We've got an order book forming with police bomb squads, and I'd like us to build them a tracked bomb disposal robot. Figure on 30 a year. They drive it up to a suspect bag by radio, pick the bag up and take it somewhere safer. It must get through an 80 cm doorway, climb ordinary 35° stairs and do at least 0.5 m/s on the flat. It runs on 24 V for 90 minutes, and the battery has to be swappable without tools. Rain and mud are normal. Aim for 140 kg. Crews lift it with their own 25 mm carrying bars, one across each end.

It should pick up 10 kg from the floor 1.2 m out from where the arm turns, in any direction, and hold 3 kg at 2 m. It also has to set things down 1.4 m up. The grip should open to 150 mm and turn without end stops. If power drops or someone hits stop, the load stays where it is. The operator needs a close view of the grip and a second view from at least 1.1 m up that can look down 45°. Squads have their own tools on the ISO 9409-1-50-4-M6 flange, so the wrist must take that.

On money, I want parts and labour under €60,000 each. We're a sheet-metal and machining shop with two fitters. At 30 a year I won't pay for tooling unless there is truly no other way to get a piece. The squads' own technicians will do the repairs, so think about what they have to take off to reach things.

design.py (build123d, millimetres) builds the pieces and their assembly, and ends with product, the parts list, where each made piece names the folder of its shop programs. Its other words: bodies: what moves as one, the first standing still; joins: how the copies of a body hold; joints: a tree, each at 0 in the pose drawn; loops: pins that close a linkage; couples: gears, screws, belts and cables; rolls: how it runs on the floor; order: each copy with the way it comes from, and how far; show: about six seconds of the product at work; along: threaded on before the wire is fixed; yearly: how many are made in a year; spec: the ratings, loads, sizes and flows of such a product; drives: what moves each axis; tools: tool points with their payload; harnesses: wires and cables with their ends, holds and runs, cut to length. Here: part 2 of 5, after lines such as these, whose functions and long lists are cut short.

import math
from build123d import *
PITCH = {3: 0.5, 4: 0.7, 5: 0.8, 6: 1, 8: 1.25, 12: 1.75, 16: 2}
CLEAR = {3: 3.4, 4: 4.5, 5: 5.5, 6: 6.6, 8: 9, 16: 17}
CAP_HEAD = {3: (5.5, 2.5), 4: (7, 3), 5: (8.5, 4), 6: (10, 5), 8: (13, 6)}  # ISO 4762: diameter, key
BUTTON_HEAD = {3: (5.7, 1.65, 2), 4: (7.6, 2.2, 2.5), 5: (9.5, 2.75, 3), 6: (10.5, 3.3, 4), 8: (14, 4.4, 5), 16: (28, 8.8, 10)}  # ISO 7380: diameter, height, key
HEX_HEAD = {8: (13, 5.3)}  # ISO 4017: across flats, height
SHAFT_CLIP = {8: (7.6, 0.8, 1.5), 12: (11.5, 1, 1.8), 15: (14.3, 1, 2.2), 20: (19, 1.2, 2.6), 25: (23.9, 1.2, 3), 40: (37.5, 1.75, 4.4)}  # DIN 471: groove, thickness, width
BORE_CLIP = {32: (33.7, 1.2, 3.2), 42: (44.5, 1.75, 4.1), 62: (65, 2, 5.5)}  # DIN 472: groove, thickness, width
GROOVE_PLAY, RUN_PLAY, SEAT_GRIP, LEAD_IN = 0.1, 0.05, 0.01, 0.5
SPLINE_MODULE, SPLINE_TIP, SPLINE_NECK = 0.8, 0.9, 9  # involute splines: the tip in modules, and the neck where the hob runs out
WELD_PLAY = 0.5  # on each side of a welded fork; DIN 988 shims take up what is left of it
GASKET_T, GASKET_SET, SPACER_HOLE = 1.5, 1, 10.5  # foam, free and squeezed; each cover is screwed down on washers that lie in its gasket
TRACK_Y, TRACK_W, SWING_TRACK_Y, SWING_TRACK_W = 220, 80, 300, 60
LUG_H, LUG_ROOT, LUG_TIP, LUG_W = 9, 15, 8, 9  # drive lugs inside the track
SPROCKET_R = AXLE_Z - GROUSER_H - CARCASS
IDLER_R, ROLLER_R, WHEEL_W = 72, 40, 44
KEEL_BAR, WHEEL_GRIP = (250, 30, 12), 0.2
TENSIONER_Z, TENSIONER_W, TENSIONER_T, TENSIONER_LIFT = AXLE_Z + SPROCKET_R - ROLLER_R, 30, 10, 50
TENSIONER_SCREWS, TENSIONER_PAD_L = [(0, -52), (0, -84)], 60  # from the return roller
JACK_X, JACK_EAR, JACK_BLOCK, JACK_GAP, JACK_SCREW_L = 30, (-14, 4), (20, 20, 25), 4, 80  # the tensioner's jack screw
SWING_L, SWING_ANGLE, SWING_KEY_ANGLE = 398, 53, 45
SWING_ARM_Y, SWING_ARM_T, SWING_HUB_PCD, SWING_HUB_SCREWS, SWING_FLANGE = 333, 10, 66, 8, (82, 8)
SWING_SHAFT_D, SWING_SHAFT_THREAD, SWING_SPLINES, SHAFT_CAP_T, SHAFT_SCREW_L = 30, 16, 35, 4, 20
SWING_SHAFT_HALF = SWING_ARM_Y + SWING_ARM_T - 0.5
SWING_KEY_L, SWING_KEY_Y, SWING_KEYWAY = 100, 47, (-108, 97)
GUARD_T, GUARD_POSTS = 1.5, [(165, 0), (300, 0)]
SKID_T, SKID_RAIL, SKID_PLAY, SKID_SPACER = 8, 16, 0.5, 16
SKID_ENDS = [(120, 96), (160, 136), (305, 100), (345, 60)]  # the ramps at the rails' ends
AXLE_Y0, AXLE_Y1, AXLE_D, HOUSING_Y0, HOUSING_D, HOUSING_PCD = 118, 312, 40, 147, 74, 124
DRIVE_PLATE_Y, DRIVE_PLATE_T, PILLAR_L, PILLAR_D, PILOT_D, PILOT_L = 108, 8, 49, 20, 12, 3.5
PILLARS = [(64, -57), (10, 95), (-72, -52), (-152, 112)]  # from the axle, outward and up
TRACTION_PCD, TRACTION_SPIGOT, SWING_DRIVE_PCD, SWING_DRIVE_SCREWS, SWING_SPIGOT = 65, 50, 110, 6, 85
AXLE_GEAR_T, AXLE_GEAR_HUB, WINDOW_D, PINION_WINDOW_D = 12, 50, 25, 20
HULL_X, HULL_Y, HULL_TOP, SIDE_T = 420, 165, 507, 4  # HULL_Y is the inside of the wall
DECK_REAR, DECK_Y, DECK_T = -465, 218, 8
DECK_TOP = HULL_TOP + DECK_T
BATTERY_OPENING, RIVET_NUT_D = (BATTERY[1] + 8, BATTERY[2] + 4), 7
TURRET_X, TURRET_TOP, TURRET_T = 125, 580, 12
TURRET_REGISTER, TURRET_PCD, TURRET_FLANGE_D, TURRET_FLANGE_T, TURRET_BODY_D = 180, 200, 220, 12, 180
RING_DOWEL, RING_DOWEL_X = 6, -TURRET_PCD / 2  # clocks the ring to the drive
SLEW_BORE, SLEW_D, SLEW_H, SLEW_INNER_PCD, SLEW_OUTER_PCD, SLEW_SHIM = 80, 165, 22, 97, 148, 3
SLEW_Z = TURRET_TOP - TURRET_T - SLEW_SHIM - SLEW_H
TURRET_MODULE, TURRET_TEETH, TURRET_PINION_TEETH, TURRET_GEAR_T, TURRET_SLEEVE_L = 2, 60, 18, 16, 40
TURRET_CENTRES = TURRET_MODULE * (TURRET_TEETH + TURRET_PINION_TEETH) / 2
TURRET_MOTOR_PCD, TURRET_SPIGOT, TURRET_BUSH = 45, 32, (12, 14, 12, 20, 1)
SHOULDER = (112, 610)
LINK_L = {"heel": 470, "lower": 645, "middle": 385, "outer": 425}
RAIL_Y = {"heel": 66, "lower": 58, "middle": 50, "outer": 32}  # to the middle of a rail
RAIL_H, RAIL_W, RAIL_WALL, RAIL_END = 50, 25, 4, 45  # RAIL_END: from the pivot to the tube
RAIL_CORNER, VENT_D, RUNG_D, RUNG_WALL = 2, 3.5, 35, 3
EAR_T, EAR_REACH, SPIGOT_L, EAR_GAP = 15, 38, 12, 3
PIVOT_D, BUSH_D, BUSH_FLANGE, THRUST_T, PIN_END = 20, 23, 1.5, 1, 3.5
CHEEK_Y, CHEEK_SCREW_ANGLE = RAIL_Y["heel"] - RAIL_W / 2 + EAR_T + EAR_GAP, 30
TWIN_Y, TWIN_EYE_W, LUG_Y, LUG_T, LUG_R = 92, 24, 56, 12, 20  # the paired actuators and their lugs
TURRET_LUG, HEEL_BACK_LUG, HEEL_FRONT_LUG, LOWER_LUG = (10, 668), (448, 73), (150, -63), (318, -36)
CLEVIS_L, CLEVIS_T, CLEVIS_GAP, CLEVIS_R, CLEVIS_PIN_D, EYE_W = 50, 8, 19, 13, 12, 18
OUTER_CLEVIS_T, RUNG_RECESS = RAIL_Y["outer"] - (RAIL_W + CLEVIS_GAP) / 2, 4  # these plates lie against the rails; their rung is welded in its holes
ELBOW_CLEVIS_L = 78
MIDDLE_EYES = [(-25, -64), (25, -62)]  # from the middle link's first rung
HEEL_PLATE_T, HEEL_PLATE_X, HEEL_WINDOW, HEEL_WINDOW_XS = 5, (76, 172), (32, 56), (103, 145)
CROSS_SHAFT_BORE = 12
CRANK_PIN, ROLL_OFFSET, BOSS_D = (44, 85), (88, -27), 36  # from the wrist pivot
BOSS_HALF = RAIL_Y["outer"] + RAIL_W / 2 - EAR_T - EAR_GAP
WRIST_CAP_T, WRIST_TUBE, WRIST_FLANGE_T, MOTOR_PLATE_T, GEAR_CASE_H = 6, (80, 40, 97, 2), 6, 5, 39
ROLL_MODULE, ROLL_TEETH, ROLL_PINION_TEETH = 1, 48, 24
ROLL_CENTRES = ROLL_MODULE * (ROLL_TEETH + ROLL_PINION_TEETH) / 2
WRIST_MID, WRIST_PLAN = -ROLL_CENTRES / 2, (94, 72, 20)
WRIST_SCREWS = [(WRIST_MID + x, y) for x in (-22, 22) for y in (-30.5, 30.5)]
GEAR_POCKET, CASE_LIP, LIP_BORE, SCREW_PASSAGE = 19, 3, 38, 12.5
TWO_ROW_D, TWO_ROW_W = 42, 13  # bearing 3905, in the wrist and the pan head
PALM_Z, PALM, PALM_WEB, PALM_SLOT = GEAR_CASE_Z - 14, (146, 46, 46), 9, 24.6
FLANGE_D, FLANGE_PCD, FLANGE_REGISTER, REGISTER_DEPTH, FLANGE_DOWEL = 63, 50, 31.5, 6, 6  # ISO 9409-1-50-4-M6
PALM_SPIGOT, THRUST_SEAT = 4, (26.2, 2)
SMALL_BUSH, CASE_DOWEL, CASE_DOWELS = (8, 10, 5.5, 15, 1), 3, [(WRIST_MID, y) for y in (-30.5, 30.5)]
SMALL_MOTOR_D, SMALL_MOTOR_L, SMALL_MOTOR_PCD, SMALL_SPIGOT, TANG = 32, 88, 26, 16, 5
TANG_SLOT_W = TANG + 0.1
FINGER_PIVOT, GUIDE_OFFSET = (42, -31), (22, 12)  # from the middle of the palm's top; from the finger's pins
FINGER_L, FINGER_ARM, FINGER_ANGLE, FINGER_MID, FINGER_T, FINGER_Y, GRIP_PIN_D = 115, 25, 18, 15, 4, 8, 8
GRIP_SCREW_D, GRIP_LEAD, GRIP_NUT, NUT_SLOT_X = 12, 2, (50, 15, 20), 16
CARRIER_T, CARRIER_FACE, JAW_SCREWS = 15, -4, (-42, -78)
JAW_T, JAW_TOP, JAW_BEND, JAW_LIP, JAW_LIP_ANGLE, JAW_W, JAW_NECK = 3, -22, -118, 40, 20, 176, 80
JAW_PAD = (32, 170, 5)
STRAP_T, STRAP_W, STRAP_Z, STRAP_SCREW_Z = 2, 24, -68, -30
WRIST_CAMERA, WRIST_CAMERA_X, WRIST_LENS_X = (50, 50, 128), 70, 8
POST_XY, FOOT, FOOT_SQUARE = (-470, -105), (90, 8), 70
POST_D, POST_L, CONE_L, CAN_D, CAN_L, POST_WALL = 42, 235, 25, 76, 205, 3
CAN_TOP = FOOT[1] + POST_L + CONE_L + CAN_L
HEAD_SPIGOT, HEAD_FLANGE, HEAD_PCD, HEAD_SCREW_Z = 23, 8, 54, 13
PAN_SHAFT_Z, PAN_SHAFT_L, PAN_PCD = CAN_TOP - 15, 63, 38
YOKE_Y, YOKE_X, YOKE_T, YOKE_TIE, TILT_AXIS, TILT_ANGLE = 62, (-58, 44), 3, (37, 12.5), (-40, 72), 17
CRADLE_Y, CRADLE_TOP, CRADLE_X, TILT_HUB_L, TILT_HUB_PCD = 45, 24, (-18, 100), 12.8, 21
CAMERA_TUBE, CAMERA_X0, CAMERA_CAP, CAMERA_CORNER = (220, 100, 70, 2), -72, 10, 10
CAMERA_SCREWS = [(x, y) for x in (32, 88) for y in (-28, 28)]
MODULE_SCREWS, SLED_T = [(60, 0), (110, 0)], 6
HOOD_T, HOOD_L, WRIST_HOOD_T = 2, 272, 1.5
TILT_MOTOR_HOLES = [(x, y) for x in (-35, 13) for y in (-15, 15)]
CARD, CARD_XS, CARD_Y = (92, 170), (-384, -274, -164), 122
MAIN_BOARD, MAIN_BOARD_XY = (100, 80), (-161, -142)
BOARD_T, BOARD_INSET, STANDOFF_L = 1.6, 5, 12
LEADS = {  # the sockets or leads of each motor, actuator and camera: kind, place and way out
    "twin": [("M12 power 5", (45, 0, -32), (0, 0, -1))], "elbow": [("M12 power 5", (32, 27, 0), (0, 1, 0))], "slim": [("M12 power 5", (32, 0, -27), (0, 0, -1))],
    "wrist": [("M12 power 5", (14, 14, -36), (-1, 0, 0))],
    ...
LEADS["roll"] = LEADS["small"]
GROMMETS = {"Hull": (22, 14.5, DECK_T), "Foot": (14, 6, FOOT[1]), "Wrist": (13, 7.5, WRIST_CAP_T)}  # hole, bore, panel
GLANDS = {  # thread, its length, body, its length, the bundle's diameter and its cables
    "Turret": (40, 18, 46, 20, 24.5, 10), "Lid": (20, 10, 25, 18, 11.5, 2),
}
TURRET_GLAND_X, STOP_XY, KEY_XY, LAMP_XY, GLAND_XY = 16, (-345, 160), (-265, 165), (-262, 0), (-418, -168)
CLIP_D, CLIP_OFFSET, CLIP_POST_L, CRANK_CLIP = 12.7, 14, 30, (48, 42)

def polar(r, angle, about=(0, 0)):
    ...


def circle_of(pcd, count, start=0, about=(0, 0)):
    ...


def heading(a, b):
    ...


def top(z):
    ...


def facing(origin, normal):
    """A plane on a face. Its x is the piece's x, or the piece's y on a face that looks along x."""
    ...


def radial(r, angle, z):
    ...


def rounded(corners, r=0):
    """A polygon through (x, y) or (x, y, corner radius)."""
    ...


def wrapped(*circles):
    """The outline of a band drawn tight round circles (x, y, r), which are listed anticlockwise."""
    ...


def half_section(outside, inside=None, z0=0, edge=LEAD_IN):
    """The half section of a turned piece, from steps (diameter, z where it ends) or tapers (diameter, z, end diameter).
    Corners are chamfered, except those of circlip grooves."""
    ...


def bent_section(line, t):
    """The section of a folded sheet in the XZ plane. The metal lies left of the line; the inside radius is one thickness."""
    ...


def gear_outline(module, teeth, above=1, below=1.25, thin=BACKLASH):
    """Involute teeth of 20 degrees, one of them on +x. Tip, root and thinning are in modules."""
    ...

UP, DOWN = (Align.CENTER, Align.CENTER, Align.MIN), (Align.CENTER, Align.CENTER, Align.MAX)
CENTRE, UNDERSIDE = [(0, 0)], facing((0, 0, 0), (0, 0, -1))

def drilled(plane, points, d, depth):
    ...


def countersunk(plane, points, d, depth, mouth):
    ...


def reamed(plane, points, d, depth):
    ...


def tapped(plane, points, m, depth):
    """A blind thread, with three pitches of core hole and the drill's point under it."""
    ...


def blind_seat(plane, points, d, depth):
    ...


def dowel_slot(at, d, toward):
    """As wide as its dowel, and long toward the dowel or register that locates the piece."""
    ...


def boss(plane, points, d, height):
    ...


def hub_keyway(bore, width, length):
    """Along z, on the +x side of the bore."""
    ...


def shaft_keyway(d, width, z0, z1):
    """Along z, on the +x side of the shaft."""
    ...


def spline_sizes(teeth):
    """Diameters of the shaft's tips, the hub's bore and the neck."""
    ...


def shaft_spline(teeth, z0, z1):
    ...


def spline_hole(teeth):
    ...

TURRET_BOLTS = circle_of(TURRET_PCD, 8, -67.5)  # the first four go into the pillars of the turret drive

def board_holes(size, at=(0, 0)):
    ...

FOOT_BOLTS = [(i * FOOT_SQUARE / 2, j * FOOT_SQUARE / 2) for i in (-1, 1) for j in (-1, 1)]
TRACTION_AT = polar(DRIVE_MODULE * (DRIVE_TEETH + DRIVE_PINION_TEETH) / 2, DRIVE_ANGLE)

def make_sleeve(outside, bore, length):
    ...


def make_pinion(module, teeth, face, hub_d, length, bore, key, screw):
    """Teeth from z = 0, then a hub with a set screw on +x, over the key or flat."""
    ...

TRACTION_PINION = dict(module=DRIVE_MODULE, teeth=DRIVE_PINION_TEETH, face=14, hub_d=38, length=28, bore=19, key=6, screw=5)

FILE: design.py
TURRET_PINION = dict(module=TURRET_MODULE, teeth=TURRET_PINION_TEETH, face=18, hub_d=28, length=38, bore=12, key=4, screw=4)
ROLL_PINION = dict(module=ROLL_MODULE, teeth=ROLL_PINION_TEETH, face=10, hub_d=18, length=17, bore=8, key=3, screw=3)


def make_traction_pinion():
    with BuildPart() as pinion:
        add(make_pinion(**TRACTION_PINION))
        drilled(top(TRACTION_PINION["face"]), circle_of(62, 8, 22.5), PINION_WINDOW_D, TRACTION_PINION["face"])
    return pinion.part


def make_drive_plate():
    face = top(DRIVE_PLATE_T)
    with BuildPart() as plate:  # carries one traction motor and one swing drive
        extrude(wrapped((*PILLARS[0], 12), (0, 0, SWING_DRIVE_PCD / 2 + 11), (*PILLARS[1], 12), (*PILLARS[3], 12), (*TRACTION_AT, 48), (*PILLARS[2], 12)), DRIVE_PLATE_T)
        reamed(UNDERSIDE, CENTRE, SWING_SPIGOT, DRIVE_PLATE_T)
        reamed(UNDERSIDE, [(TRACTION_AT[0], -TRACTION_AT[1])], TRACTION_SPIGOT, DRIVE_PLATE_T)
        drilled(face, PILLARS, PILOT_D, DRIVE_PLATE_T)
        drilled(face, circle_of(SWING_DRIVE_PCD, SWING_DRIVE_SCREWS), CLEAR[8], DRIVE_PLATE_T)
        drilled(face, circle_of(TRACTION_PCD, 4, 45, TRACTION_AT), CLEAR[6], DRIVE_PLATE_T)
    return plate.part


def make_pillar():
    pilot, in_plate = PILOT_D - 0.03, DRIVE_PLATE_T - 0.5
    with BuildPart() as pillar:  # a pilot at each end locates it in a reamed hole
        revolve(half_section([(pilot, 0), (PILLAR_D, PILLAR_L), (pilot, PILLAR_L + PILOT_L)], z0=-in_plate), Axis.Z)
        tapped(top(PILLAR_L + PILOT_L), CENTRE, 8, 21)
        tapped(UNDERSIDE.offset(in_plate), CENTRE, 8, 21)
    return pillar.part


SWING_HUB_Y = AXLE_Y1 + BUSH_FLANGE + 0.2
SWING_HUB_L = SWING_ARM_Y + SWING_ARM_T - SWING_HUB_Y
SWING_SHAFT_BORE, SWING_SPLINE_Y = SWING_SHAFT_THREAD - PITCH[SWING_SHAFT_THREAD], SWING_HUB_Y + SPLINE_NECK
SWING_SPLINE_SPANS = [(-SWING_SHAFT_HALF, -SWING_SPLINE_Y), (SWING_SPLINE_Y, SWING_SHAFT_HALF)]


def swing_shaft_blank():
    tip, _, neck = spline_sizes(SWING_SPLINES)
    outside = [(tip, -SWING_SPLINE_Y), (neck, -SWING_HUB_Y), (SWING_SHAFT_D - RUN_PLAY, SWING_HUB_Y), (neck, SWING_SPLINE_Y), (tip, SWING_SHAFT_HALF)]
    with BuildPart() as blank:
        revolve(half_section(outside, [(SWING_SHAFT_BORE, SWING_SHAFT_HALF)], -SWING_SHAFT_HALF, 0.3), Axis.Z)
    return blank.part


def make_swing_shaft():
    with BuildPart() as shaft:  # quenched and tempered tube; each hub is drawn against its shoulder
        add(swing_shaft_blank())
        for s, span in zip((-1, 1), SWING_SPLINE_SPANS):
            shaft_spline(SWING_SPLINES, *span)
            drilled(facing((0, 0, s * SWING_SHAFT_HALF), (0, 0, s)), CENTRE, SWING_SHAFT_THREAD, 19)
        shaft_keyway(SWING_SHAFT_D, 8, *SWING_KEYWAY)
    return shaft.part


def swing_hub_blank():
    face, (flange, t) = SWING_ARM_Y - SWING_HUB_Y, SWING_FLANGE
    with BuildPart() as blank:
        revolve(half_section([(40, face - t), (flange, face), (39.8, SWING_HUB_L)], [(spline_sizes(SWING_SPLINES)[1], SWING_HUB_L)], edge=0.3), Axis.Z)
    return blank.part


def make_swing_hub():
    with BuildPart() as hub:
        add(swing_hub_blank())
        extrude(spline_hole(SWING_SPLINES), SWING_HUB_L, mode=Mode.SUBTRACT)
        drilled(top(SWING_ARM_Y - SWING_HUB_Y), circle_of(SWING_HUB_PCD, SWING_HUB_SCREWS), 8, SWING_FLANGE[1])
    return hub.part


def make_shaft_cap():
    return make_sleeve(38, CLEAR[SWING_SHAFT_THREAD], SHAFT_CAP_T)


JACK_REACH = 24


def make_swing_arm():
    face, tip = top(SWING_ARM_T), SWING_L + JACK_REACH
    with BuildPart() as arm:
        with BuildSketch():
            Circle(44)
            add(rounded([(0, -32), (tip, -20, 10), (tip, 20, 10), (0, 32)]))
            with Locations((SWING_L - 3, 0)):  # the idler slides here to tension the track
                SlotCenterToCenter(16, 12.3, mode=Mode.SUBTRACT)
        extrude(amount=SWING_ARM_T)
        drilled(face, CENTRE, 40, SWING_ARM_T)
        drilled(face, circle_of(SWING_HUB_PCD, SWING_HUB_SCREWS), CLEAR[8], SWING_ARM_T)
        drilled(face, GUARD_POSTS, 8, SWING_ARM_T)
        drilled(facing((tip, 0, SWING_ARM_T / 2), (1, 0, 0)), CENTRE, CLEAR[5], JACK_REACH)
    return arm.part


def make_swing_guard():
    with BuildPart() as guard:
        with BuildSketch() as plan:
            add(wrapped((0, 0, SPROCKET_R - 4), (SWING_L, 0, IDLER_R - 4)))
            Circle(SPROCKET_R + 4, mode=Mode.SUBTRACT)
            fillet(plan.vertices().sort_by(Axis.X)[:2], 4)
        extrude(amount=GUARD_T)
        drilled(top(GUARD_T), GUARD_POSTS, CLEAR[8], GUARD_T)
        drilled(top(GUARD_T), circle_of(84, 4, 0, (SWING_L, 0)), 11, GUARD_T)  # let mud and water out
    return guard.part


def make_swing_skid():
    """One on each side of the lugs carries both runs of the swing track over a stair's edge."""
    with BuildSketch() as windows:
        add(wrapped((0, 0, SPROCKET_R - SKID_RAIL), (SWING_L, 0, IDLER_R - SKID_RAIL)))
        with Locations(*GUARD_POSTS):
            Rectangle(SKID_RAIL, 2 * SPROCKET_R, mode=Mode.SUBTRACT)
            Circle(SKID_RAIL, mode=Mode.SUBTRACT)
    with BuildPart() as skid:
        with BuildSketch():
            add(wrapped((0, 0, SPROCKET_R - SKID_PLAY), (SWING_L, 0, IDLER_R - SKID_PLAY)))
            add(windows.sketch, mode=Mode.SUBTRACT)
            add(rounded(SKID_ENDS + [(x, -y) for x, y in SKID_ENDS[::-1]]), mode=Mode.INTERSECT)
        extrude(amount=SKID_T)
        drilled(top(SKID_T), GUARD_POSTS, 8.3, SKID_T)
    return skid.part


def make_wheel(r, windows=0):
    """Runs on two 6002 bearings, with a groove for the track's lugs."""
    half, (groove, clip, _) = WHEEL_W / 2, BORE_CLIP[32]
    with BuildPart() as wheel:
        revolve(half_section([(2 * r, -6), (2 * (r - LUG_H - 2), 6), (2 * r, half)], [(27, -9), (32 - WHEEL_GRIP, 9), (groove, 9 + clip + GROOVE_PLAY), (32, half)], -half), Axis.Z)
        if windows:
            drilled(top(half), circle_of(82, windows), WINDOW_D, WHEEL_W)
    return wheel.part


def make_idler():
    return make_wheel(IDLER_R, 8)


def make_road_wheel():
    return make_wheel(ROLLER_R)


STUB_THREAD, KEEL_T = 19, SIDE_T + KEEL_BAR[2]
IDLER_REACH, ROLLER_REACH = SWING_ARM_Y - SWING_TRACK_Y, TRACK_Y - HULL_Y - SIDE_T
RETURN_REACH = ROLLER_REACH - 2 * TENSIONER_T


def stub_steps(reach):
    """z = 0 lies on the plate that carries it; the wheel's middle is at reach."""
    groove, clip, _ = SHAFT_CLIP[15]
    return [(28, 6), (19, reach - 9), (15 + SEAT_GRIP, reach + 9), (groove, reach + 9 + clip + GROOVE_PLAY), (14.9, reach + 13)]


def make_stub(reach, plate, jack=False):
    with BuildPart() as stub:
        revolve(half_section([(12, 0), *stub_steps(reach)], z0=-plate - STUB_THREAD), Axis.Z)
        if jack:
            drilled(facing((6, 0, -plate / 2), (1, 0, 0)), CENTRE, 5, 12)
        else:  # a tommy bar holds it while its nut is tightened
            drilled(facing((10, 0, 12), (1, 0, 0)), CENTRE, 5, 20)
    return stub.part


def make_idler_stub():
    return make_stub(IDLER_REACH, SWING_ARM_T, jack=True)


def make_road_wheel_stub():
    return make_stub(ROLLER_REACH, KEEL_T)


def make_return_stub():
    with BuildPart() as stub:
        revolve(half_section(stub_steps(RETURN_REACH)), Axis.Z)
        tapped(UNDERSIDE, CENTRE, 8, 13)
    return stub.part


def make_tensioner_pad():
    with BuildPart() as pad:
        with Locations((0, (TENSIONER_SCREWS[0][1] + TENSIONER_SCREWS[1][1]) / 2)):
            Box(TENSIONER_W, TENSIONER_PAD_L, TENSIONER_T, align=UP)
        drilled(top(TENSIONER_T), TENSIONER_SCREWS, 8, TENSIONER_T)
    return pad.part


def make_tensioner_slide():
    """Lifts the return roller under the main track's top run; drawn at the bottom of its travel, as for a new track."""
    high, low = TENSIONER_SCREWS[0][1], TENSIONER_SCREWS[1][1] - TENSIONER_LIFT
    with BuildPart() as slide:
        with BuildSketch():
            add(wrapped((0, 0, TENSIONER_W / 2), (0, low, TENSIONER_W / 2)))
            add(rounded([(0, JACK_EAR[0]), (JACK_X + 9, JACK_EAR[0], 3), (JACK_X + 9, JACK_EAR[1], 8), (0, JACK_EAR[1])]))
            add(wrapped((0, high, CLEAR[8] / 2), (0, low, CLEAR[8] / 2)), mode=Mode.SUBTRACT)
        extrude(amount=TENSIONER_T)
        countersunk(UNDERSIDE, CENTRE, CLEAR[8], TENSIONER_T, 18)
    return slide.part


def make_jack_block():
    with BuildPart() as block:  # its screw pushes the slide's ear up
        Box(*JACK_BLOCK, align=(Align.CENTER, Align.MAX, Align.MIN))
        drilled(facing((0, 0, 1.5 * TENSIONER_T), (0, 1, 0)), CENTRE, 8, JACK_BLOCK[1])
    return block.part


# ================================================================ turret
def ring_slot():
    return dowel_slot((RING_DOWEL_X, 0), RING_DOWEL, (0, 0))


def make_turret_ring():
    seat = SLEW_Z - DECK_TOP
    with BuildPart() as ring:
        revolve(half_section([(TURRET_REGISTER - RUN_PLAY, 0), (TURRET_FLANGE_D, TURRET_FLANGE_T), (TURRET_BODY_D, seat + SLEW_H)], [(130, seat - 18), (136, seat), (SLEW_D, seat + SLEW_H)], -DECK_T), Axis.Z)
        blind_seat(UNDERSIDE.offset(DECK_T), [(TURRET_CENTRES, 0)], TURRET_BUSH[1], TURRET_BUSH[2])  # carries the pinion's outer end
        drilled(top(TURRET_FLANGE_T), TURRET_BOLTS, CLEAR[8], TURRET_FLANGE_T)
        extrude(ring_slot(), TURRET_FLANGE_T, mode=Mode.SUBTRACT)
        tapped(top(seat), circle_of(SLEW_OUTER_PCD, 10), 5, 11)
    return ring.part


def make_turret_sleeve():
    spigot = SLEW_BORE - RUN_PLAY
    with BuildPart() as sleeve:
        revolve(half_section([(spigot, 0), (108, TURRET_SLEEVE_L), (spigot, TURRET_SLEEVE_L + 4)], [(74, TURRET_SLEEVE_L + 4)], -4), Axis.Z)
        drilled(top(TURRET_SLEEVE_L), circle_of(SLEW_INNER_PCD, 10), CLEAR[5], TURRET_SLEEVE_L)
    return sleeve.part


def make_turret_gear():
    with BuildPart() as gear:
        extrude(gear_outline(TURRET_MODULE, TURRET_TEETH), TURRET_GEAR_T)
        reamed(top(TURRET_GEAR_T), CENTRE, SLEW_BORE, TURRET_GEAR_T)
        drilled(top(TURRET_GEAR_T), circle_of(SLEW_INNER_PCD, 10), CLEAR[5], TURRET_GEAR_T)
    return gear.part


def make_turret_pinion():
    return make_pinion(**TURRET_PINION)


def make_turret_motor_plate():
    face, half = top(DRIVE_PLATE_T), [(114, 46), (46, 112), (18, 92), (46, 42)]
    with BuildPart() as plate:
        extrude(rounded(half + [(x, -y) for x, y in half[::-1]], 10), DRIVE_PLATE_T)
        reamed(UNDERSIDE, [(TURRET_CENTRES, 0)], TURRET_SPIGOT, DRIVE_PLATE_T)
        drilled(face, circle_of(TURRET_MOTOR_PCD, 4, 45, (TURRET_CENTRES, 0)), CLEAR[5], DRIVE_PLATE_T)
        drilled(face, TURRET_BOLTS[:4], PILOT_D, DRIVE_PLATE_T)
    return plate.part


def make_turret_shim():
    with BuildPart() as shim:  # lifts the turret plate off the bearing's outer ring
        Cylinder(56, SLEW_SHIM, align=UP)
        drilled(top(SLEW_SHIM), CENTRE, SLEW_BORE, SLEW_SHIM)
        drilled(top(SLEW_SHIM), circle_of(SLEW_INNER_PCD, 10), CLEAR[5], SLEW_SHIM)
    return shim.part


def make_turret_plate():
    near, far = LUG_Y - 3, LUG_Y + LUG_T + 3  # notches for the heel's lugs
    half = [(122, near, 3), (94, near, 6), (94, far, 6), (122, far, 3), (122, 150, 20), (60, 150, 20), (-40, 104, 40), (-155, 90, 15)]
    with BuildPart() as plate:
        extrude(rounded(half + [(x, -y, r) for x, y, r in half[::-1]]), TURRET_T)
        drilled(top(TURRET_T), [(TURRET_GLAND_X, 0)], GLANDS["Turret"][0] + 0.5, TURRET_T)
        drilled(top(TURRET_T), circle_of(SLEW_INNER_PCD, 10), CLEAR[5], TURRET_T)
    return plate.part


def lug_outline(eye, r, x0, x1, base):
    """A lug that stands on the line y = base from x0 to x1."""
    s = math.copysign(1, eye[1] - base)
    touch = [polar(r, heading(eye, foot) + way * s * math.degrees(math.acos(r / math.dist(eye, foot))), eye) for foot, way in (((x1, base), 1), ((x0, base), -1))]
    away = heading(((x0 + x1) / 2, base), eye)
    with BuildSketch() as outline:
        with BuildLine():
            Polyline(touch[1], (x0, base), (x1, base), touch[0])
            ThreePointArc(touch[0], polar(r, away, eye), touch[1])
        make_face()
    return outline.sketch


def make_lug(eye, x0, x1, base):
    with BuildPart() as lug:
        extrude(lug_outline(eye, LUG_R, x0, x1, base), LUG_T, dir=(0, 0, 1))
        reamed(top(LUG_T), [eye], PIVOT_D, LUG_T)
    return lug.part


def make_shoulder_cheek():
    with BuildPart() as cheek:
        extrude(lug_outline((0, 0), RAIL_H / 2, -110, 34, TURRET_TOP - SHOULDER[1]), EAR_T, dir=(0, 0, 1))  # its tail ribs the plate beside the lug
        reamed(top(EAR_T), CENTRE, PIVOT_D, EAR_T)
        drilled(radial(RAIL_H / 2, CHEEK_SCREW_ANGLE, EAR_T / 2), CENTRE, 6, RAIL_H / 2)
    return cheek.part


def make_turret_lug():
    return make_lug((0, 0), -32, 58, TURRET_TOP - TURRET_LUG[1])


# ================================================================ arm
def make_heel_back_lug():
    return make_lug(HEEL_BACK_LUG, 335, 420, RAIL_H / 2)


def make_heel_front_lug():
    return make_lug(HEEL_FRONT_LUG, 100, 190, -RAIL_H / 2)


def make_lower_lug():
    x, y = LOWER_LUG
    with BuildPart() as lug:  # lies on the rail's outer side
        extrude(wrapped((x, y, LUG_R), (x + 40, 10, 8), (x - 40, 10, 8)), CLEVIS_T)
        reamed(top(CLEVIS_T), [LOWER_LUG], PIVOT_D, CLEVIS_T)
    return lug.part


def make_rail(link):
    with BuildPart() as rail:
        with BuildSketch(Plane.YZ.offset(RAIL_END)):
            RectangleRounded(RAIL_H, RAIL_W, RAIL_CORNER)
            Rectangle(RAIL_H - 2 * RAIL_WALL, RAIL_W - 2 * RAIL_WALL, mode=Mode.SUBTRACT)
        extrude(amount=LINK_L[link] - 2 * RAIL_END)
        drilled(facing((RAIL_END + 40, -RAIL_H / 2, 0), (0, -1, 0)), CENTRE, VENT_D, RAIL_WALL)  # vents the tube while it is welded
    return rail.part


def make_tube(d, wall, length):
    with BuildPart() as tube:
        Cylinder(d / 2, length, align=UP)
        drilled(top(length), CENTRE, d - 2 * wall, length)
    return tube.part


def make_rung(link, recess=0):
    return make_tube(RUNG_D, RUNG_WALL, 2 * (RAIL_Y[link] - recess) - RAIL_W)


def make_heel_rail():
    return make_rail("heel")


def make_heel_rung():
    return make_rung("heel")


def make_lower_rail():
    return make_rail("lower")


def make_lower_rung():
    return make_rung("lower")


def make_middle_rail():
    return make_rail("middle")


def make_middle_rung():
    return make_rung("middle")


def make_outer_rail():
    return make_rail("outer")


def make_outer_rung():
    return make_rung("outer", RUNG_RECESS)


SPIGOT = (RAIL_H - 2 * RAIL_WALL - 0.4, RAIL_W - 2 * RAIL_WALL - 0.4)


def make_end_block(bore, set_screw):
    """Plugs a rail, which lies toward +x. The ear is flush with the side z = 0."""
    with BuildPart() as block:
        with BuildSketch():
            Circle(RAIL_H / 2)
            Rectangle(RAIL_END, RAIL_H, align=(Align.MIN, Align.CENTER))
        extrude(amount=EAR_T)
        with Locations((EAR_REACH, 0, RAIL_W / 2)):
            Box(RAIL_END - EAR_REACH, RAIL_H, RAIL_W, align=(Align.MIN, Align.CENTER, Align.CENTER))
            Box(RAIL_END - EAR_REACH + SPIGOT_L, *SPIGOT, align=(Align.MIN, Align.CENTER, Align.CENTER))
        reamed(top(EAR_T), CENTRE, bore, EAR_T)
        reamed(UNDERSIDE, CENTRE, bore, EAR_T)
        if set_screw:
            drilled(radial(RAIL_H / 2, 90, EAR_T / 2), CENTRE, 6, RAIL_H / 2)
    return block.part


def make_pin_block():
    return make_end_block(PIVOT_D, True)


def make_bush_block():
    return make_end_block(BUSH_D, False)


def make_heel_plate():
    half, (low, high) = RAIL_Y["heel"] - RAIL_W / 2, HEEL_PLATE_X
    with BuildPart() as plate:
        with BuildSketch():
            add(rounded([(low, -half), (high, -half), (high, half), (low, half)]))
            with Locations(*[(x, 0) for x in HEEL_WINDOW_XS]):
                RectangleRounded(*HEEL_WINDOW, 5, mode=Mode.SUBTRACT)
        extrude(amount=HEEL_PLATE_T)
    return plate.part


def make_clevis(eyes, t=CLEVIS_T, root=RAIL_H / 2):
    """A plate that is threaded on a rung and welded round it. root is the arm's half width at the rung."""
    with BuildPart() as plate:
        with BuildSketch() as outline:
            add(wrapped((0, 0, root), *[(*eye, CLEVIS_R) for eye in eyes]))
            if root < RAIL_H / 2:
                Circle(RAIL_H / 2)
                fillet(outline.vertices().filter_by_position(Axis.X, 0, RAIL_H / 2), 12)
        extrude(amount=t)
        drilled(top(t), CENTRE, RUNG_D + 0.2, t)
        reamed(top(t), eyes, CLEVIS_PIN_D, t)
    return plate.part


def make_clevis_plate():
    return make_clevis([(CLEVIS_L, 0)], OUTER_CLEVIS_T, CLEVIS_R)  # waisted for the wrist actuator's gearbox


def make_elbow_clevis_plate():
    return make_clevis([(ELBOW_CLEVIS_L, 0)])


def make_double_clevis_plate():
    return make_clevis(MIDDLE_EYES)


PINS = {  # diameter, and the width between the two circlips
    "Shoulder pin": (PIVOT_D, 2 * (CHEEK_Y + EAR_T + WELD_PLAY)),
    "Knee pin": (PIVOT_D, 2 * (RAIL_Y["heel"] + WELD_PLAY) + RAIL_W),
    "Elbow pin": (PIVOT_D, 2 * (RAIL_Y["lower"] + WELD_PLAY) + RAIL_W),
    "Outer pin": (PIVOT_D, 2 * (RAIL_Y["middle"] + WELD_PLAY) + RAIL_W),
    "Wrist pin": (PIVOT_D, 2 * (RAIL_Y["outer"] + WELD_PLAY) + RAIL_W),
    "Cross shaft": (PIVOT_D, 2 * (TWIN_Y + THRUST_T + WELD_PLAY) + TWIN_EYE_W),
    "Clevis pin": (CLEVIS_PIN_D, CLEVIS_GAP + 2 * (CLEVIS_T + WELD_PLAY)),
    "Long clevis pin": (CLEVIS_PIN_D, CLEVIS_GAP + 2 * (OUTER_CLEVIS_T + WELD_PLAY)),
    "Palm pin": (GRIP_PIN_D, PALM[1]),
    "Finger pin": (GRIP_PIN_D, 2 * (FINGER_Y + FINGER_T)),
}


def make_pin(name, bore=0):
    d, grip = PINS[name]
    groove, clip, _ = SHAFT_CLIP[d]
    near = grip / 2 + GROOVE_PLAY
    far, end, ground = near + clip + GROOVE_PLAY, grip / 2 + PIN_END, d - RUN_PLAY
    with BuildPart() as pin:
        revolve(half_section([(ground, -far), (groove, -near), (ground, near), (groove, far), (ground, end)], [(bore, end)] * bool(bore), -end), Axis.Z)
    return pin.part


def make_shoulder_pin():
    return make_pin("Shoulder pin")


def make_knee_pin():
    return make_pin("Knee pin")


def make_elbow_pin():
    return make_pin("Elbow pin")


def make_outer_pin():
    return make_pin("Outer pin")


def make_wrist_pin():
    return make_pin("Wrist pin")


def make_cross_shaft():
    return make_pin("Cross shaft", CROSS_SHAFT_BORE)


def make_clevis_pin():
    return make_pin("Clevis pin")


def make_long_clevis_pin():
    return make_pin("Long clevis pin")


def make_palm_pin():
    return make_pin("Palm pin")


def make_finger_pin():
    return make_pin("Finger pin")


def make_eye_spacer():
    return make_sleeve(28, PIVOT_D + 0.2, TWIN_Y - TWIN_EYE_W / 2 - LUG_Y - LUG_T - 0.2)


# ================================================================ wrist and gripper
WRIST_MOTORS = [(0, 0), (-ROLL_CENTRES, 0)]  # grip, roll
WRIST_SOCKETS = [(x + LEADS["small"][0][1][0], y) for x, y in WRIST_MOTORS]
WRIST_CAMERA_SCREWS = [(WRIST_CAMERA_X + x, y) for x, y in ((-14, -14), (14, 14))]


def make_wrist_crank():
    floor = ROLL_OFFSET[1]
    with BuildPart() as crank:
        extrude(rounded([(-22, floor, 24), (106, floor), (106, -8, 10), (58, 48, 10), (58, 102, 12), (-48, 84, 12)]), CLEVIS_T)
        drilled(top(CLEVIS_T), CENTRE, BOSS_D + 0.2, CLEVIS_T)
        reamed(top(CLEVIS_T), [CRANK_PIN], CLEVIS_PIN_D, CLEVIS_T)
        drilled(top(CLEVIS_T), [CRANK_CLIP], 5, CLEVIS_T)
    return crank.part


def make_wrist_boss():
    return make_sleeve(BOSS_D, BUSH_D, 2 * BOSS_HALF)


def make_wrist_cap():
    face, rear, front = top(WRIST_CAP_T), WRIST_MID - WRIST_TUBE[0] / 2 - 3, WRIST_CAMERA_X + WRIST_CAMERA[0] / 2
    with BuildPart() as cap:
        extrude(rounded([(rear, -24), (front, -24), (front, 24), (rear, 24)], 5), WRIST_CAP_T)
        drilled(face, WRIST_SOCKETS, GROMMETS["Wrist"][0], WRIST_CAP_T)
        drilled(face, [(WRIST_CAMERA_X, 0)], 8.5, WRIST_CAP_T)
        drilled(face, WRIST_CAMERA_SCREWS, CLEAR[4], WRIST_CAP_T)
    return cap.part


def make_wrist_tube():
    length, width, height, wall = WRIST_TUBE
    with BuildPart() as tube:
        with BuildSketch():
            RectangleRounded(length, width, 2 * wall)
            RectangleRounded(length - 2 * wall, width - 2 * wall, wall, mode=Mode.SUBTRACT)
        extrude(amount=height)
    return tube.part


def wrist_plan():
    with BuildSketch() as plan:
        with Locations((WRIST_MID + 2, 0)):
            RectangleRounded(*WRIST_PLAN)
    return plan.sketch


def make_wrist_flange():
    with BuildPart() as flange:
        with BuildSketch():
            add(wrist_plan())
            with Locations((WRIST_MID, 0)):
                SlotCenterToCenter(ROLL_CENTRES, SMALL_MOTOR_D + 2, mode=Mode.SUBTRACT)
        extrude(amount=WRIST_FLANGE_T)
        drilled(top(WRIST_FLANGE_T), WRIST_SCREWS, CLEAR[4], WRIST_FLANGE_T)
    return flange.part


def small_motor_holes(at):
    """Seen from the shaft's side, where the screws go in."""
    drilled(top(MOTOR_PLATE_T), [at], SMALL_SPIGOT, MOTOR_PLATE_T)
    countersunk(top(MOTOR_PLATE_T), circle_of(SMALL_MOTOR_PCD, 4, 45, at), CLEAR[3], MOTOR_PLATE_T, 6.8)


def motor_plate_slot():
    return dowel_slot(CASE_DOWELS[1], CASE_DOWEL, CASE_DOWELS[0])


def make_wrist_motor_plate():
    with BuildPart() as plate:
        extrude(wrist_plan(), MOTOR_PLATE_T)
        for at in WRIST_MOTORS:
            small_motor_holes(at)
        drilled(top(MOTOR_PLATE_T), WRIST_SCREWS, CLEAR[4], MOTOR_PLATE_T)
        drilled(top(MOTOR_PLATE_T), CASE_DOWELS[:1], CASE_DOWEL, MOTOR_PLATE_T)
        extrude(motor_plate_slot(), MOTOR_PLATE_T, mode=Mode.SUBTRACT)
    return plate.part


def gear_pocket():
    return wrapped((0, 0, 26.5), (-ROLL_CENTRES, 0, 15))


def make_gear_case():
    groove, clip, _ = BORE_CLIP[TWO_ROW_D]
    floor = GEAR_CASE_H - GEAR_POCKET
    with BuildPart() as case:
        extrude(wrist_plan(), GEAR_CASE_H)
        extrude(top(floor) * gear_pocket(), GEAR_POCKET, mode=Mode.SUBTRACT)
        reamed(top(floor), CENTRE, TWO_ROW_D, floor - CASE_LIP)
        drilled(top(floor), CENTRE, LIP_BORE, floor)
        drilled(top(CASE_LIP + TWO_ROW_W + clip + GROOVE_PLAY), CENTRE, groove, clip + GROOVE_PLAY)
        tapped(top(GEAR_CASE_H), WRIST_SCREWS, 4, 11)
        blind_seat(top(GEAR_CASE_H), CASE_DOWELS, CASE_DOWEL, 7)
        blind_seat(top(floor), [WRIST_MOTORS[1]], SMALL_BUSH[1], 7)  # carries the pinion's outer end
    return case.part


SPINDLE_SEAT, SPINDLE_GEAR, ROLL_GEAR_T = 17, 35, 12  # from the palm's top
SPINDLE_KEYWAY = (SPINDLE_GEAR - 4.5, SPINDLE_GEAR + ROLL_GEAR_T + 9)  # open at the end, for a square-ended key

def make_roll_spindle():
    groove, clip, _ = SHAFT_CLIP[25]
    gear_top = SPINDLE_GEAR + ROLL_GEAR_T
    outside = [(FLANGE_D, 13), (28, SPINDLE_SEAT), (25 + SEAT_GRIP, SPINDLE_SEAT + TWO_ROW_W), (24.96, gear_top), (groove, gear_top + clip + GROOVE_PLAY), (24.9, gear_top + 4)]
    with BuildPart() as spindle:
        revolve(half_section(outside, [(FLANGE_REGISTER, REGISTER_DEPTH), (THRUST_SEAT[0], 9.1), (SCREW_PASSAGE, gear_top + 4)]), Axis.Z)
        drilled(top(13), circle_of(FLANGE_PCD, 4, 45), 6, 13)
        drilled(top(13), [(FLANGE_PCD / 2, 0)], FLANGE_DOWEL, 13)
        shaft_keyway(25, 8, *SPINDLE_KEYWAY)
    return spindle.part


def make_roll_spacer():
    return make_sleeve(28.5, 25.2, SPINDLE_GEAR - SPINDLE_SEAT - TWO_ROW_W)


def make_roll_gear():
    with BuildPart() as gear:
        extrude(gear_outline(ROLL_MODULE, ROLL_TEETH), ROLL_GEAR_T)
        reamed(UNDERSIDE, CENTRE, 25, ROLL_GEAR_T)
        hub_keyway(25, 8, ROLL_GEAR_T)
    return gear.part


def make_roll_pinion():
    return make_pinion(**ROLL_PINION)


GRIP_SCREW_TOP, GRIP_THREAD, TANG_SLOT = 48, (-57, -9), 11  # from the palm's top


def make_grip_screw():
    with BuildPart() as screw:  # Tr 12 x 2
        revolve(half_section([(8, GRIP_THREAD[0]), (GRIP_SCREW_D, GRIP_THREAD[1]), (9.4, GRIP_THREAD[1] + 5), (GRIP_SCREW_D - RUN_PLAY, 2), (24, 5 - GROOVE_PLAY),
                              (GRIP_SCREW_D - RUN_PLAY, GRIP_SCREW_TOP)], z0=STRAP_Z - 3), Axis.Z)
        with Locations((0, 0, GRIP_SCREW_TOP)):  # takes the flats of the motor's shaft
            Box(TANG_SLOT_W, 20, TANG_SLOT, align=DOWN, mode=Mode.SUBTRACT)
    return screw.part


def make_grip_nut():
    with BuildPart() as nut:  # z runs along the finger pins
        with BuildSketch():
            Rectangle(GRIP_NUT[0], GRIP_NUT[2])
            with Locations((-NUT_SLOT_X - 10, 0), (NUT_SLOT_X + 10, 0)):
                SlotCenterToCenter(20, GRIP_PIN_D + RUN_PLAY, mode=Mode.SUBTRACT)
        extrude(amount=GRIP_NUT[1] / 2, both=True)
        drilled(facing((0, GRIP_NUT[2] / 2, 0), (0, 1, 0)), CENTRE, GRIP_SCREW_D, GRIP_NUT[2])
    return nut.part


GUIDE_PIVOT = (FINGER_PIVOT[0] + GUIDE_OFFSET[0], FINGER_PIVOT[1] + GUIDE_OFFSET[1])
PALM_PINS = [(s * x, z) for x, z in (FINGER_PIVOT, GUIDE_PIVOT) for s in (-1, 1)]


def make_palm():
    length, width, height = PALM
    with BuildPart() as palm:
        Box(*PALM, align=DOWN)
        fillet(palm.edges().filter_by(Axis.Z), 2)
        with Locations((0, 0, -PALM_WEB)):
            Box(length, PALM_SLOT, height, align=DOWN, mode=Mode.SUBTRACT)
        boss(top(0), CENTRE, FLANGE_REGISTER - RUN_PLAY, PALM_SPIGOT)
        drilled(top(PALM_SPIGOT), CENTRE, THRUST_SEAT[0], PALM_SPIGOT + THRUST_SEAT[1])
        drilled(top(0), CENTRE, SCREW_PASSAGE, PALM_WEB)
        drilled(top(0), [(FLANGE_PCD / 2, 0)], FLANGE_DOWEL, PALM_WEB)
        drilled(top(0), circle_of(FLANGE_PCD, 4, 45), CLEAR[6], height)  # its screws go in from the jaws' side
        reamed(Plane.XZ.offset(width / 2), PALM_PINS, GRIP_PIN_D, width)
        drilled(Plane.XZ.offset(width / 2), [(0, STRAP_SCREW_Z)], 4, width)
    return palm.part


FINGER_TOE = polar(FINGER_ARM, 180 - FINGER_MID)


def make_finger():
    with BuildPart() as finger:  # a bell crank, drawn hanging straight down
        with BuildSketch():
            add(wrapped((0, 0, 11), (0, -FINGER_L, 8)))
            add(wrapped((0, 0, 10), (*FINGER_TOE, 8)))
        extrude(amount=FINGER_T)
        reamed(top(FINGER_T), [(0, 0), (0, -FINGER_L), FINGER_TOE], GRIP_PIN_D, FINGER_T)
    return finger.part


def make_guide_link():
    with BuildPart() as link:
        extrude(wrapped((0, 0, 8), (0, -FINGER_L, 8)), FINGER_T)
        reamed(top(FINGER_T), [(0, 0), (0, -FINGER_L)], GRIP_PIN_D, FINGER_T)
    return link.part


def make_jaw_carrier():
    with BuildPart() as carrier:
        extrude(rounded([(CARRIER_FACE, -108), (12, -108, 4), (34, 27, 9), (-9, 6, 8), (-9, -8, 5), (CARRIER_FACE, -16, 5)]), CARRIER_T)
        reamed(top(CARRIER_T), [(0, 0), GUIDE_OFFSET], GRIP_PIN_D, CARRIER_T)
        tapped(facing((CARRIER_FACE, 0, CARRIER_T / 2), (-1, 0, 0)), [(y, 0) for y in JAW_SCREWS], 5, 11)
    return carrier.part


JAW_FACE = CARRIER_FACE - JAW_T
JAW_LINE = [(JAW_FACE, JAW_TOP), (JAW_FACE, JAW_BEND), polar(JAW_LIP, -90 - JAW_LIP_ANGLE, (JAW_FACE, JAW_BEND))]
STRAP_LINE = [(-PALM[1] / 2 - STRAP_T, STRAP_SCREW_Z + 8), (-PALM[1] / 2 - STRAP_T, STRAP_Z), (PALM[1] / 2 + STRAP_T, STRAP_Z), (PALM[1] / 2 + STRAP_T, STRAP_SCREW_Z + 8)]


def make_jaw():
    half = [(JAW_NECK / 2, JAW_TOP, 4), (JAW_NECK / 2 + 12, JAW_TOP - 40, 20), (JAW_W / 2, JAW_BEND + 5, 0), (JAW_W / 2, JAW_BEND - 2 * JAW_LIP, 0)]
    with BuildPart() as jaw:
        extrude(bent_section(JAW_LINE, JAW_T), JAW_W, both=True)
        extrude(Plane.YZ * rounded(half + [(-y, z, r) for y, z, r in half[::-1]]), JAW_LIP, both=True, mode=Mode.INTERSECT)
        drilled(Plane.YZ.offset(CARRIER_FACE), [(0, z) for z in JAW_SCREWS], CLEAR[5], JAW_T)
    return jaw.part


def make_jaw_pad():
    with BuildPart() as pad:
        with BuildSketch():
            RectangleRounded(*JAW_PAD[:2], 2)
        extrude(amount=JAW_PAD[2])
    return pad.part


def make_screw_strap():
    with BuildPart() as strap:  # steadies the screw's tip
        extrude(bent_section(STRAP_LINE, STRAP_T), STRAP_W / 2, both=True)
        drilled(top(STRAP_Z + STRAP_T), CENTRE, 8.5, STRAP_T)
        drilled(Plane.YZ.offset(PALM[1]), [(0, STRAP_SCREW_Z)], CLEAR[4], 2 * PALM[1])
    return strap.part


def hood_line(half, height, drop, shoulder):
    """The inside of a sun hood with sloping shoulders."""
    return [(-half, height - drop), (-half, height - shoulder), (shoulder - half, height), (half - shoulder, height), (half, height - shoulder), (half, height - drop)]


WRIST_HOOD_LINE, WRIST_HOOD_L, WRIST_HOOD_SCREWS = hood_line(WRIST_CAMERA[1] / 2 + 4, 0, 28, 11), 158, (30, 95)


def make_wrist_hood():
    with BuildPart() as hood:
        extrude(bent_section(WRIST_HOOD_LINE, WRIST_HOOD_T), WRIST_HOOD_L, dir=(0, 1, 0))
        drilled(top(WRIST_HOOD_T), [(0, y) for y in WRIST_HOOD_SCREWS], CLEAR[4], WRIST_HOOD_T)
    return hood.part


# ================================================================ camera post and head
def make_post_foot():
    with BuildPart() as foot:
        with BuildSketch():
            RectangleRounded(FOOT[0], FOOT[0], 10)
        extrude(amount=FOOT[1])
        drilled(top(FOOT[1]), CENTRE, GROMMETS["Foot"][0], FOOT[1])
        drilled(top(FOOT[1]), FOOT_BOLTS, CLEAR[6], FOOT[1])
    return foot.part


def make_post_tube():
    with BuildPart() as tube:
        add(make_tube(POST_D, POST_WALL, POST_L))
        drilled(radial(POST_D / 2, 180, 10), CENTRE, VENT_D, 2 * POST_WALL)  # drain
    return tube.part


def make_post_cone():
    small, large = POST_D - 2 * POST_WALL - 0.4, CAN_D - 2 * POST_WALL - 0.4
    with BuildPart() as cone:
        revolve(half_section([(small, 0), (POST_D, CONE_L - 8, CAN_D), (CAN_D, CONE_L), (large, CONE_L + 6)], [(28, 4), (28, CONE_L - 4, 62), (62, CONE_L + 6)], -8), Axis.Z)
    return cone.part


HEAD_SCREW_ANGLES = (60, 180, 300)


def make_pan_can():
    with BuildPart() as can:
        add(make_tube(CAN_D, POST_WALL, CAN_L))
        for angle in HEAD_SCREW_ANGLES:
            drilled(radial(CAN_D / 2, angle, CAN_L - HEAD_SPIGOT + HEAD_SCREW_Z), CENTRE, CLEAR[4], 2 * POST_WALL)
    return can.part


HEAD_D, HEAD_SEAT = CAN_D - 2 * POST_WALL - 0.8, 14


def make_pan_head():
    groove, clip, _ = BORE_CLIP[TWO_ROW_D]
    height = HEAD_SPIGOT + HEAD_FLANGE
    with BuildPart() as head:
        revolve(half_section([(HEAD_D, HEAD_SPIGOT), (CAN_D, height)], [(TWO_ROW_D, HEAD_SEAT - clip - GROOVE_PLAY), (groove, HEAD_SEAT), (TWO_ROW_D, HEAD_SEAT + TWO_ROW_W), (LIP_BORE, height)]), Axis.Z)
        tapped(UNDERSIDE, circle_of(HEAD_PCD, 3), 4, 9)
        for angle in HEAD_SCREW_ANGLES:
            tapped(radial(HEAD_D / 2, angle, HEAD_SCREW_Z), CENTRE, 4, 8)
    return head.part


def make_pan_motor_plate():
    with BuildPart() as plate:
        Cylinder(HEAD_D / 2 - 1, MOTOR_PLATE_T, align=UP)
        small_motor_holes((0, 0))
        drilled(top(MOTOR_PLATE_T), circle_of(HEAD_PCD, 3), CLEAR[4], MOTOR_PLATE_T)
    return plate.part


PAN_SEAT, PAN_SLOT = CAN_TOP - HEAD_SPIGOT + HEAD_SEAT - PAN_SHAFT_Z, (14, 8)


def make_pan_shaft():
    groove, clip, _ = SHAFT_CLIP[25]
    with BuildPart() as shaft:
        revolve(half_section([(24.9, PAN_SEAT - clip - GROOVE_PLAY), (groove, PAN_SEAT), (25 + SEAT_GRIP, PAN_SEAT + TWO_ROW_W), (28, PAN_SHAFT_L - 8), (50, PAN_SHAFT_L)]), Axis.Z)
        drilled(top(PAN_SHAFT_L), circle_of(PAN_PCD, 4, 45), 4, 8)
        with BuildSketch():  # takes the flats of the motor's shaft
            SlotOverall(PAN_SLOT[0], TANG_SLOT_W, rotation=90)
        extrude(amount=PAN_SLOT[1], mode=Mode.SUBTRACT)
    return shaft.part


# The yoke, the cradle and the hood have x across the camera and y along it.
YOKE_LINE = [(-YOKE_Y, TILT_AXIS[1] + 20), (-YOKE_Y, 0), (YOKE_Y, 0), (YOKE_Y, TILT_AXIS[1] + 20)]
CRADLE_LINE = [(CRADLE_Y, -16), (CRADLE_Y, CRADLE_TOP), (-CRADLE_Y, CRADLE_TOP), (-CRADLE_Y, -16)]
HOOD_LINE = hood_line(CAMERA_TUBE[1] / 2, CAMERA_TUBE[2] / 2 + 12, 54, 16)
CAP_SCREW_XS, CAP_SCREW_Z = (6, CAMERA_TUBE[0] - 6), 6


def make_yoke():
    x, z = TILT_AXIS
    with BuildPart() as yoke:
        extrude(bent_section(YOKE_LINE, YOKE_T), 80, both=True)
        cheek = [(YOKE_X[0], -1), (YOKE_X[1], -1), (YOKE_X[1], 18, 3), (x + 22, 18, 8), (x + 22, z + 20, 6), (x - 22, z + 20, 6), (x - 22, 24, 3), (YOKE_X[0], 18, 3)]
        extrude(Plane.YZ * rounded(cheek), YOKE_Y + 1, both=True, mode=Mode.INTERSECT)
        drilled(top(YOKE_T), circle_of(PAN_PCD, 4, 45), CLEAR[4], YOKE_T)
        drilled(Plane.YZ.offset(YOKE_Y), [TILT_AXIS], 13.5, YOKE_T)
        drilled(Plane.YZ.offset(YOKE_Y), [(x + v, z + u) for u, v in TILT_MOTOR_HOLES], CLEAR[4], YOKE_T)
        drilled(Plane.YZ.offset(YOKE_T - YOKE_Y), [TILT_AXIS], 10, YOKE_T)
        drilled(Plane.YZ.offset(YOKE_T - YOKE_Y), [YOKE_TIE], 3.5, YOKE_T)  # for a cable tie
    return yoke.part


TILT_HUB_SCREWS = circle_of(TILT_HUB_PCD, 2)


def make_cradle():
    rear, front = CRADLE_X
    with BuildPart() as cradle:
        extrude(bent_section(CRADLE_LINE, YOKE_T), 120, both=True)
        extrude(Plane.YZ * rounded([(rear, CRADLE_TOP + 1), (rear, -16, 12), (40, -16, 20), (front, 4, 4), (front, CRADLE_TOP + 1)]), CRADLE_Y + 1, both=True, mode=Mode.INTERSECT)
        drilled(top(CRADLE_TOP), [(y, x) for x, y in CAMERA_SCREWS], CLEAR[4], YOKE_T)
        drilled(Plane.YZ.offset(CRADLE_Y), TILT_HUB_SCREWS, 3, 2 * CRADLE_Y)
    return cradle.part


def make_tilt_hub():
    with BuildPart() as hub:
        revolve(half_section([(30, TILT_HUB_L)], [(8, TILT_HUB_L)]), Axis.Z)
        countersunk(top(TILT_HUB_L), TILT_HUB_SCREWS, CLEAR[3], TILT_HUB_L, 6.8)
        drilled(facing((0, 15, TILT_HUB_L / 2), (0, 1, 0)), CENTRE, 4, 15)
    return hub.part


def make_tilt_pin():
    with BuildPart() as pin:
        revolve(half_section([(8 - RUN_PLAY, 0), (14, 3)], z0=-17), Axis.Z)
    return pin.part


CAMERA_SOCKET = (126, 32)


def make_camera_tube():
    length, width, height, wall = CAMERA_TUBE
    with BuildPart() as tube:
        with BuildSketch(Plane.YZ):
            RectangleRounded(width, height, CAMERA_CORNER)
            RectangleRounded(width - 2 * wall, height - 2 * wall, CAMERA_CORNER - wall, mode=Mode.SUBTRACT)
        extrude(amount=length)
        drilled(top(wall - height / 2), [(x - CAMERA_X0, y) for x, y in CAMERA_SCREWS], CLEAR[4], wall)
        drilled(top(wall - height / 2), [(CAMERA_SOCKET[0] - CAMERA_X0, CAMERA_SOCKET[1])], 12.5, wall)
        drilled(Plane.XZ.offset(width / 2), [(x, CAP_SCREW_Z) for x in CAP_SCREW_XS], 3.2, width)
    return tube.part


def make_camera_cap(window):
    """z points out of the housing; the spigot lies below z = 0."""
    _, width, height, wall = CAMERA_TUBE
    inner = width - 2 * wall - 0.4
    with BuildPart() as cap:
        with BuildSketch():
            RectangleRounded(width, height, CAMERA_CORNER)
        extrude(amount=CAMERA_CAP)
        chamfer(cap.edges().group_by(Axis.Z)[-1], 3)
        with BuildSketch():
            RectangleRounded(inner, height - 2 * wall - 0.4, CAMERA_CORNER - wall)
        extrude(amount=-11)
        with BuildSketch(top(4)):
            RectangleRounded(inner - 16, height - 12, 5)
        extrude(amount=-15, mode=Mode.SUBTRACT)
        drilled(Plane.YZ.offset(width / 2), [(CAP_SCREW_Z, -CAP_SCREW_XS[0])], 2.3, width)
        if window:
            drilled(top(CAMERA_CAP), CENTRE, 44, CAMERA_CAP)
            drilled(top(CAMERA_CAP), CENTRE, 56, 3.5)
    return cap.part


def make_camera_bezel():
    return make_camera_cap(True)


def make_camera_back():
    return make_camera_cap(False)


def make_camera_sled():
    with BuildPart() as sled:
        extrude(rounded([(22, -36), (118, -36), (118, 16), (98, 36), (22, 36)], 4), SLED_T)
        drilled(top(SLED_T), CAMERA_SCREWS, 4, SLED_T)
        countersunk(UNDERSIDE, MODULE_SCREWS, CLEAR[3], SLED_T, 6.8)
    return sled.part


def make_camera_hood():
    rear, low, high = -CAMERA_CAP, HOOD_LINE[0][1], HOOD_LINE[1][1] - 3
    with BuildPart() as hood:
        extrude(Pos(0, rear) * bent_section(HOOD_LINE, HOOD_T), HOOD_L, dir=(0, 1, 0))
        extrude(Plane.YZ * rounded([(rear + HOOD_L - 32, low), (rear + HOOD_L, low), (rear + HOOD_L, high)]), CAMERA_TUBE[1], both=True, mode=Mode.SUBTRACT)  # the peak
        drilled(Plane.YZ.offset(CAMERA_TUBE[1]), [(x, CAP_SCREW_Z) for x in CAP_SCREW_XS], 3.2, 2 * CAMERA_TUBE[1])
    return hood.part


# ================================================================ circuit boards
def make_board(size):
    with BuildPart() as board:
        Box(*size, BOARD_T, align=UP)
        drilled(top(BOARD_T), board_holes(size), 3.2, BOARD_T)
    return board.part


def make_servo_card():
    return make_board(CARD)


def make_main_board():
    return make_board(MAIN_BOARD)


# ================================================================ bought parts
def hex_socket(z, across, depth):
    with BuildSketch(top(z)) as socket:
        RegularPolygon(across / 2, 6, major_radius=False)
    extrude(socket.sketch, amount=-depth, mode=Mode.SUBTRACT)


def make_screw(kind, m, length):
    with BuildPart() as screw:
        revolve(half_section([(m, 0)], z0=-length, edge=0.1 * m), Axis.Z)
        if kind != "Set":
            Cylinder(m / 2, 1, align=DOWN)
        if kind == "Cap":
            d, key = CAP_HEAD[m]
            Cylinder(d / 2, m, align=UP)
            chamfer(screw.edges().sort_by(Axis.Z)[-1], 0.08 * m)
            hex_socket(m, key, 0.55 * m)
        elif kind == "Button":
            d, height, key = BUTTON_HEAD[m]
            with BuildSketch(Plane.XZ):
                with BuildLine():
                    Polyline((0.7 * key, height), (0, height), (0, 0), (d / 2, 0), (d / 2, 0.15 * height))
                    RadiusArc((0.7 * key, height), (d / 2, 0.15 * height), 0.6 * d)
                make_face()
            revolve(axis=Axis.Z)
            hex_socket(height, key, 0.6 * height)
        elif kind == "Hexagon":
            with BuildSketch():
                RegularPolygon(HEX_HEAD[m][0] / 2, 6, major_radius=False)
            extrude(amount=HEX_HEAD[m][1])
        elif kind == "Flat":
            Cone(m / 2, 1.12 * m, 0.62 * m, align=DOWN)
            hex_socket(0, BUTTON_HEAD[m][2], 0.44 * m)
        else:
            hex_socket(0, m / 2, 0.4 * length)
    return screw.part


def make_tapping_screw():
    with BuildPart() as screw:
        revolve(half_section([(0.6, -10.7, 2.9), (2.9, 0), (5.5, 1.4, 5.5), (5.5, 2.4, 3.6)], z0=-13), Axis.Z)
        with Locations((0, 0, 2.4)), PolarLocations(0, 2, 0, 180):
            Box(3, 0.7, 1.3, align=DOWN, mode=Mode.SUBTRACT)
    return screw.part


def make_hexagon(across, height, bore, collar=0):
    """A nut, with the collar of its nylon insert, or a tapped standoff."""
    with BuildPart() as nut:
        with BuildSketch():
            RegularPolygon(across / 2, 6, major_radius=False)
        extrude(amount=height)
        if collar:
            boss(top(height), CENTRE, 0.9 * across, collar)
        drilled(top(height + collar), CENTRE, bore, height + collar)
    return nut.part


def make_standoff(m, across, length, stud):
    with BuildPart() as post:
        add(make_hexagon(across, length, m))
        boss(top(-stud), CENTRE, m, stud + 5)
    return post.part


def make_ring(outside, bore, height):
    return make_tube(outside, (outside - bore) / 2, height)


def make_dowel(d, length):
    with BuildPart() as pin:
        revolve(half_section([(d, length)], edge=0.1 * d), Axis.Z)
    return pin.part


def make_rivet_nut():
    with BuildPart() as nut:  # closed end; its flange lies in the gasket
        revolve(half_section([(RIVET_NUT_D, 0), (10, GASKET_SET)], z0=-14, edge=0.2), Axis.Z)
        drilled(top(GASKET_SET), CENTRE, 5, 13)
    return nut.part


def make_thumb_screw():
    with BuildPart() as screw:
        revolve(half_section([(5, 0), (10, 7.5), (20, 11.5)], z0=-12), Axis.Z)
    return screw.part


def make_shaft_clip(d):
    groove, t, width = SHAFT_CLIP[d]
    lugs = [polar(groove / 2 + 0.8 * width, s * math.degrees(2.2 * width / (groove + width))) for s in (-1, 1)]
    with BuildPart() as clip:
        with BuildSketch():
            with Locations((-0.2 * width, 0)):
                Circle(groove / 2 + 0.8 * width)
            with Locations(*lugs):
                Circle(0.75 * width)
                Circle(0.33 * width, mode=Mode.SUBTRACT)
            Circle(groove / 2, mode=Mode.SUBTRACT)
            Rectangle(groove, 0.8 * width, align=(Align.MIN, Align.CENTER), mode=Mode.SUBTRACT)
        extrude(amount=t)
    return clip.part


def make_bore_clip(d):
    groove, t, width = BORE_CLIP[d]
    with BuildPart() as clip:
        add(make_ring(groove, groove - 2 * width, t))
        Box(groove, d / 4, t, align=(Align.MIN, Align.CENTER, Align.MIN), mode=Mode.SUBTRACT)
        drilled(top(t), [polar((groove - width) / 2, s * 23) for s in (-1, 1)], width / 2, t)
    return clip.part
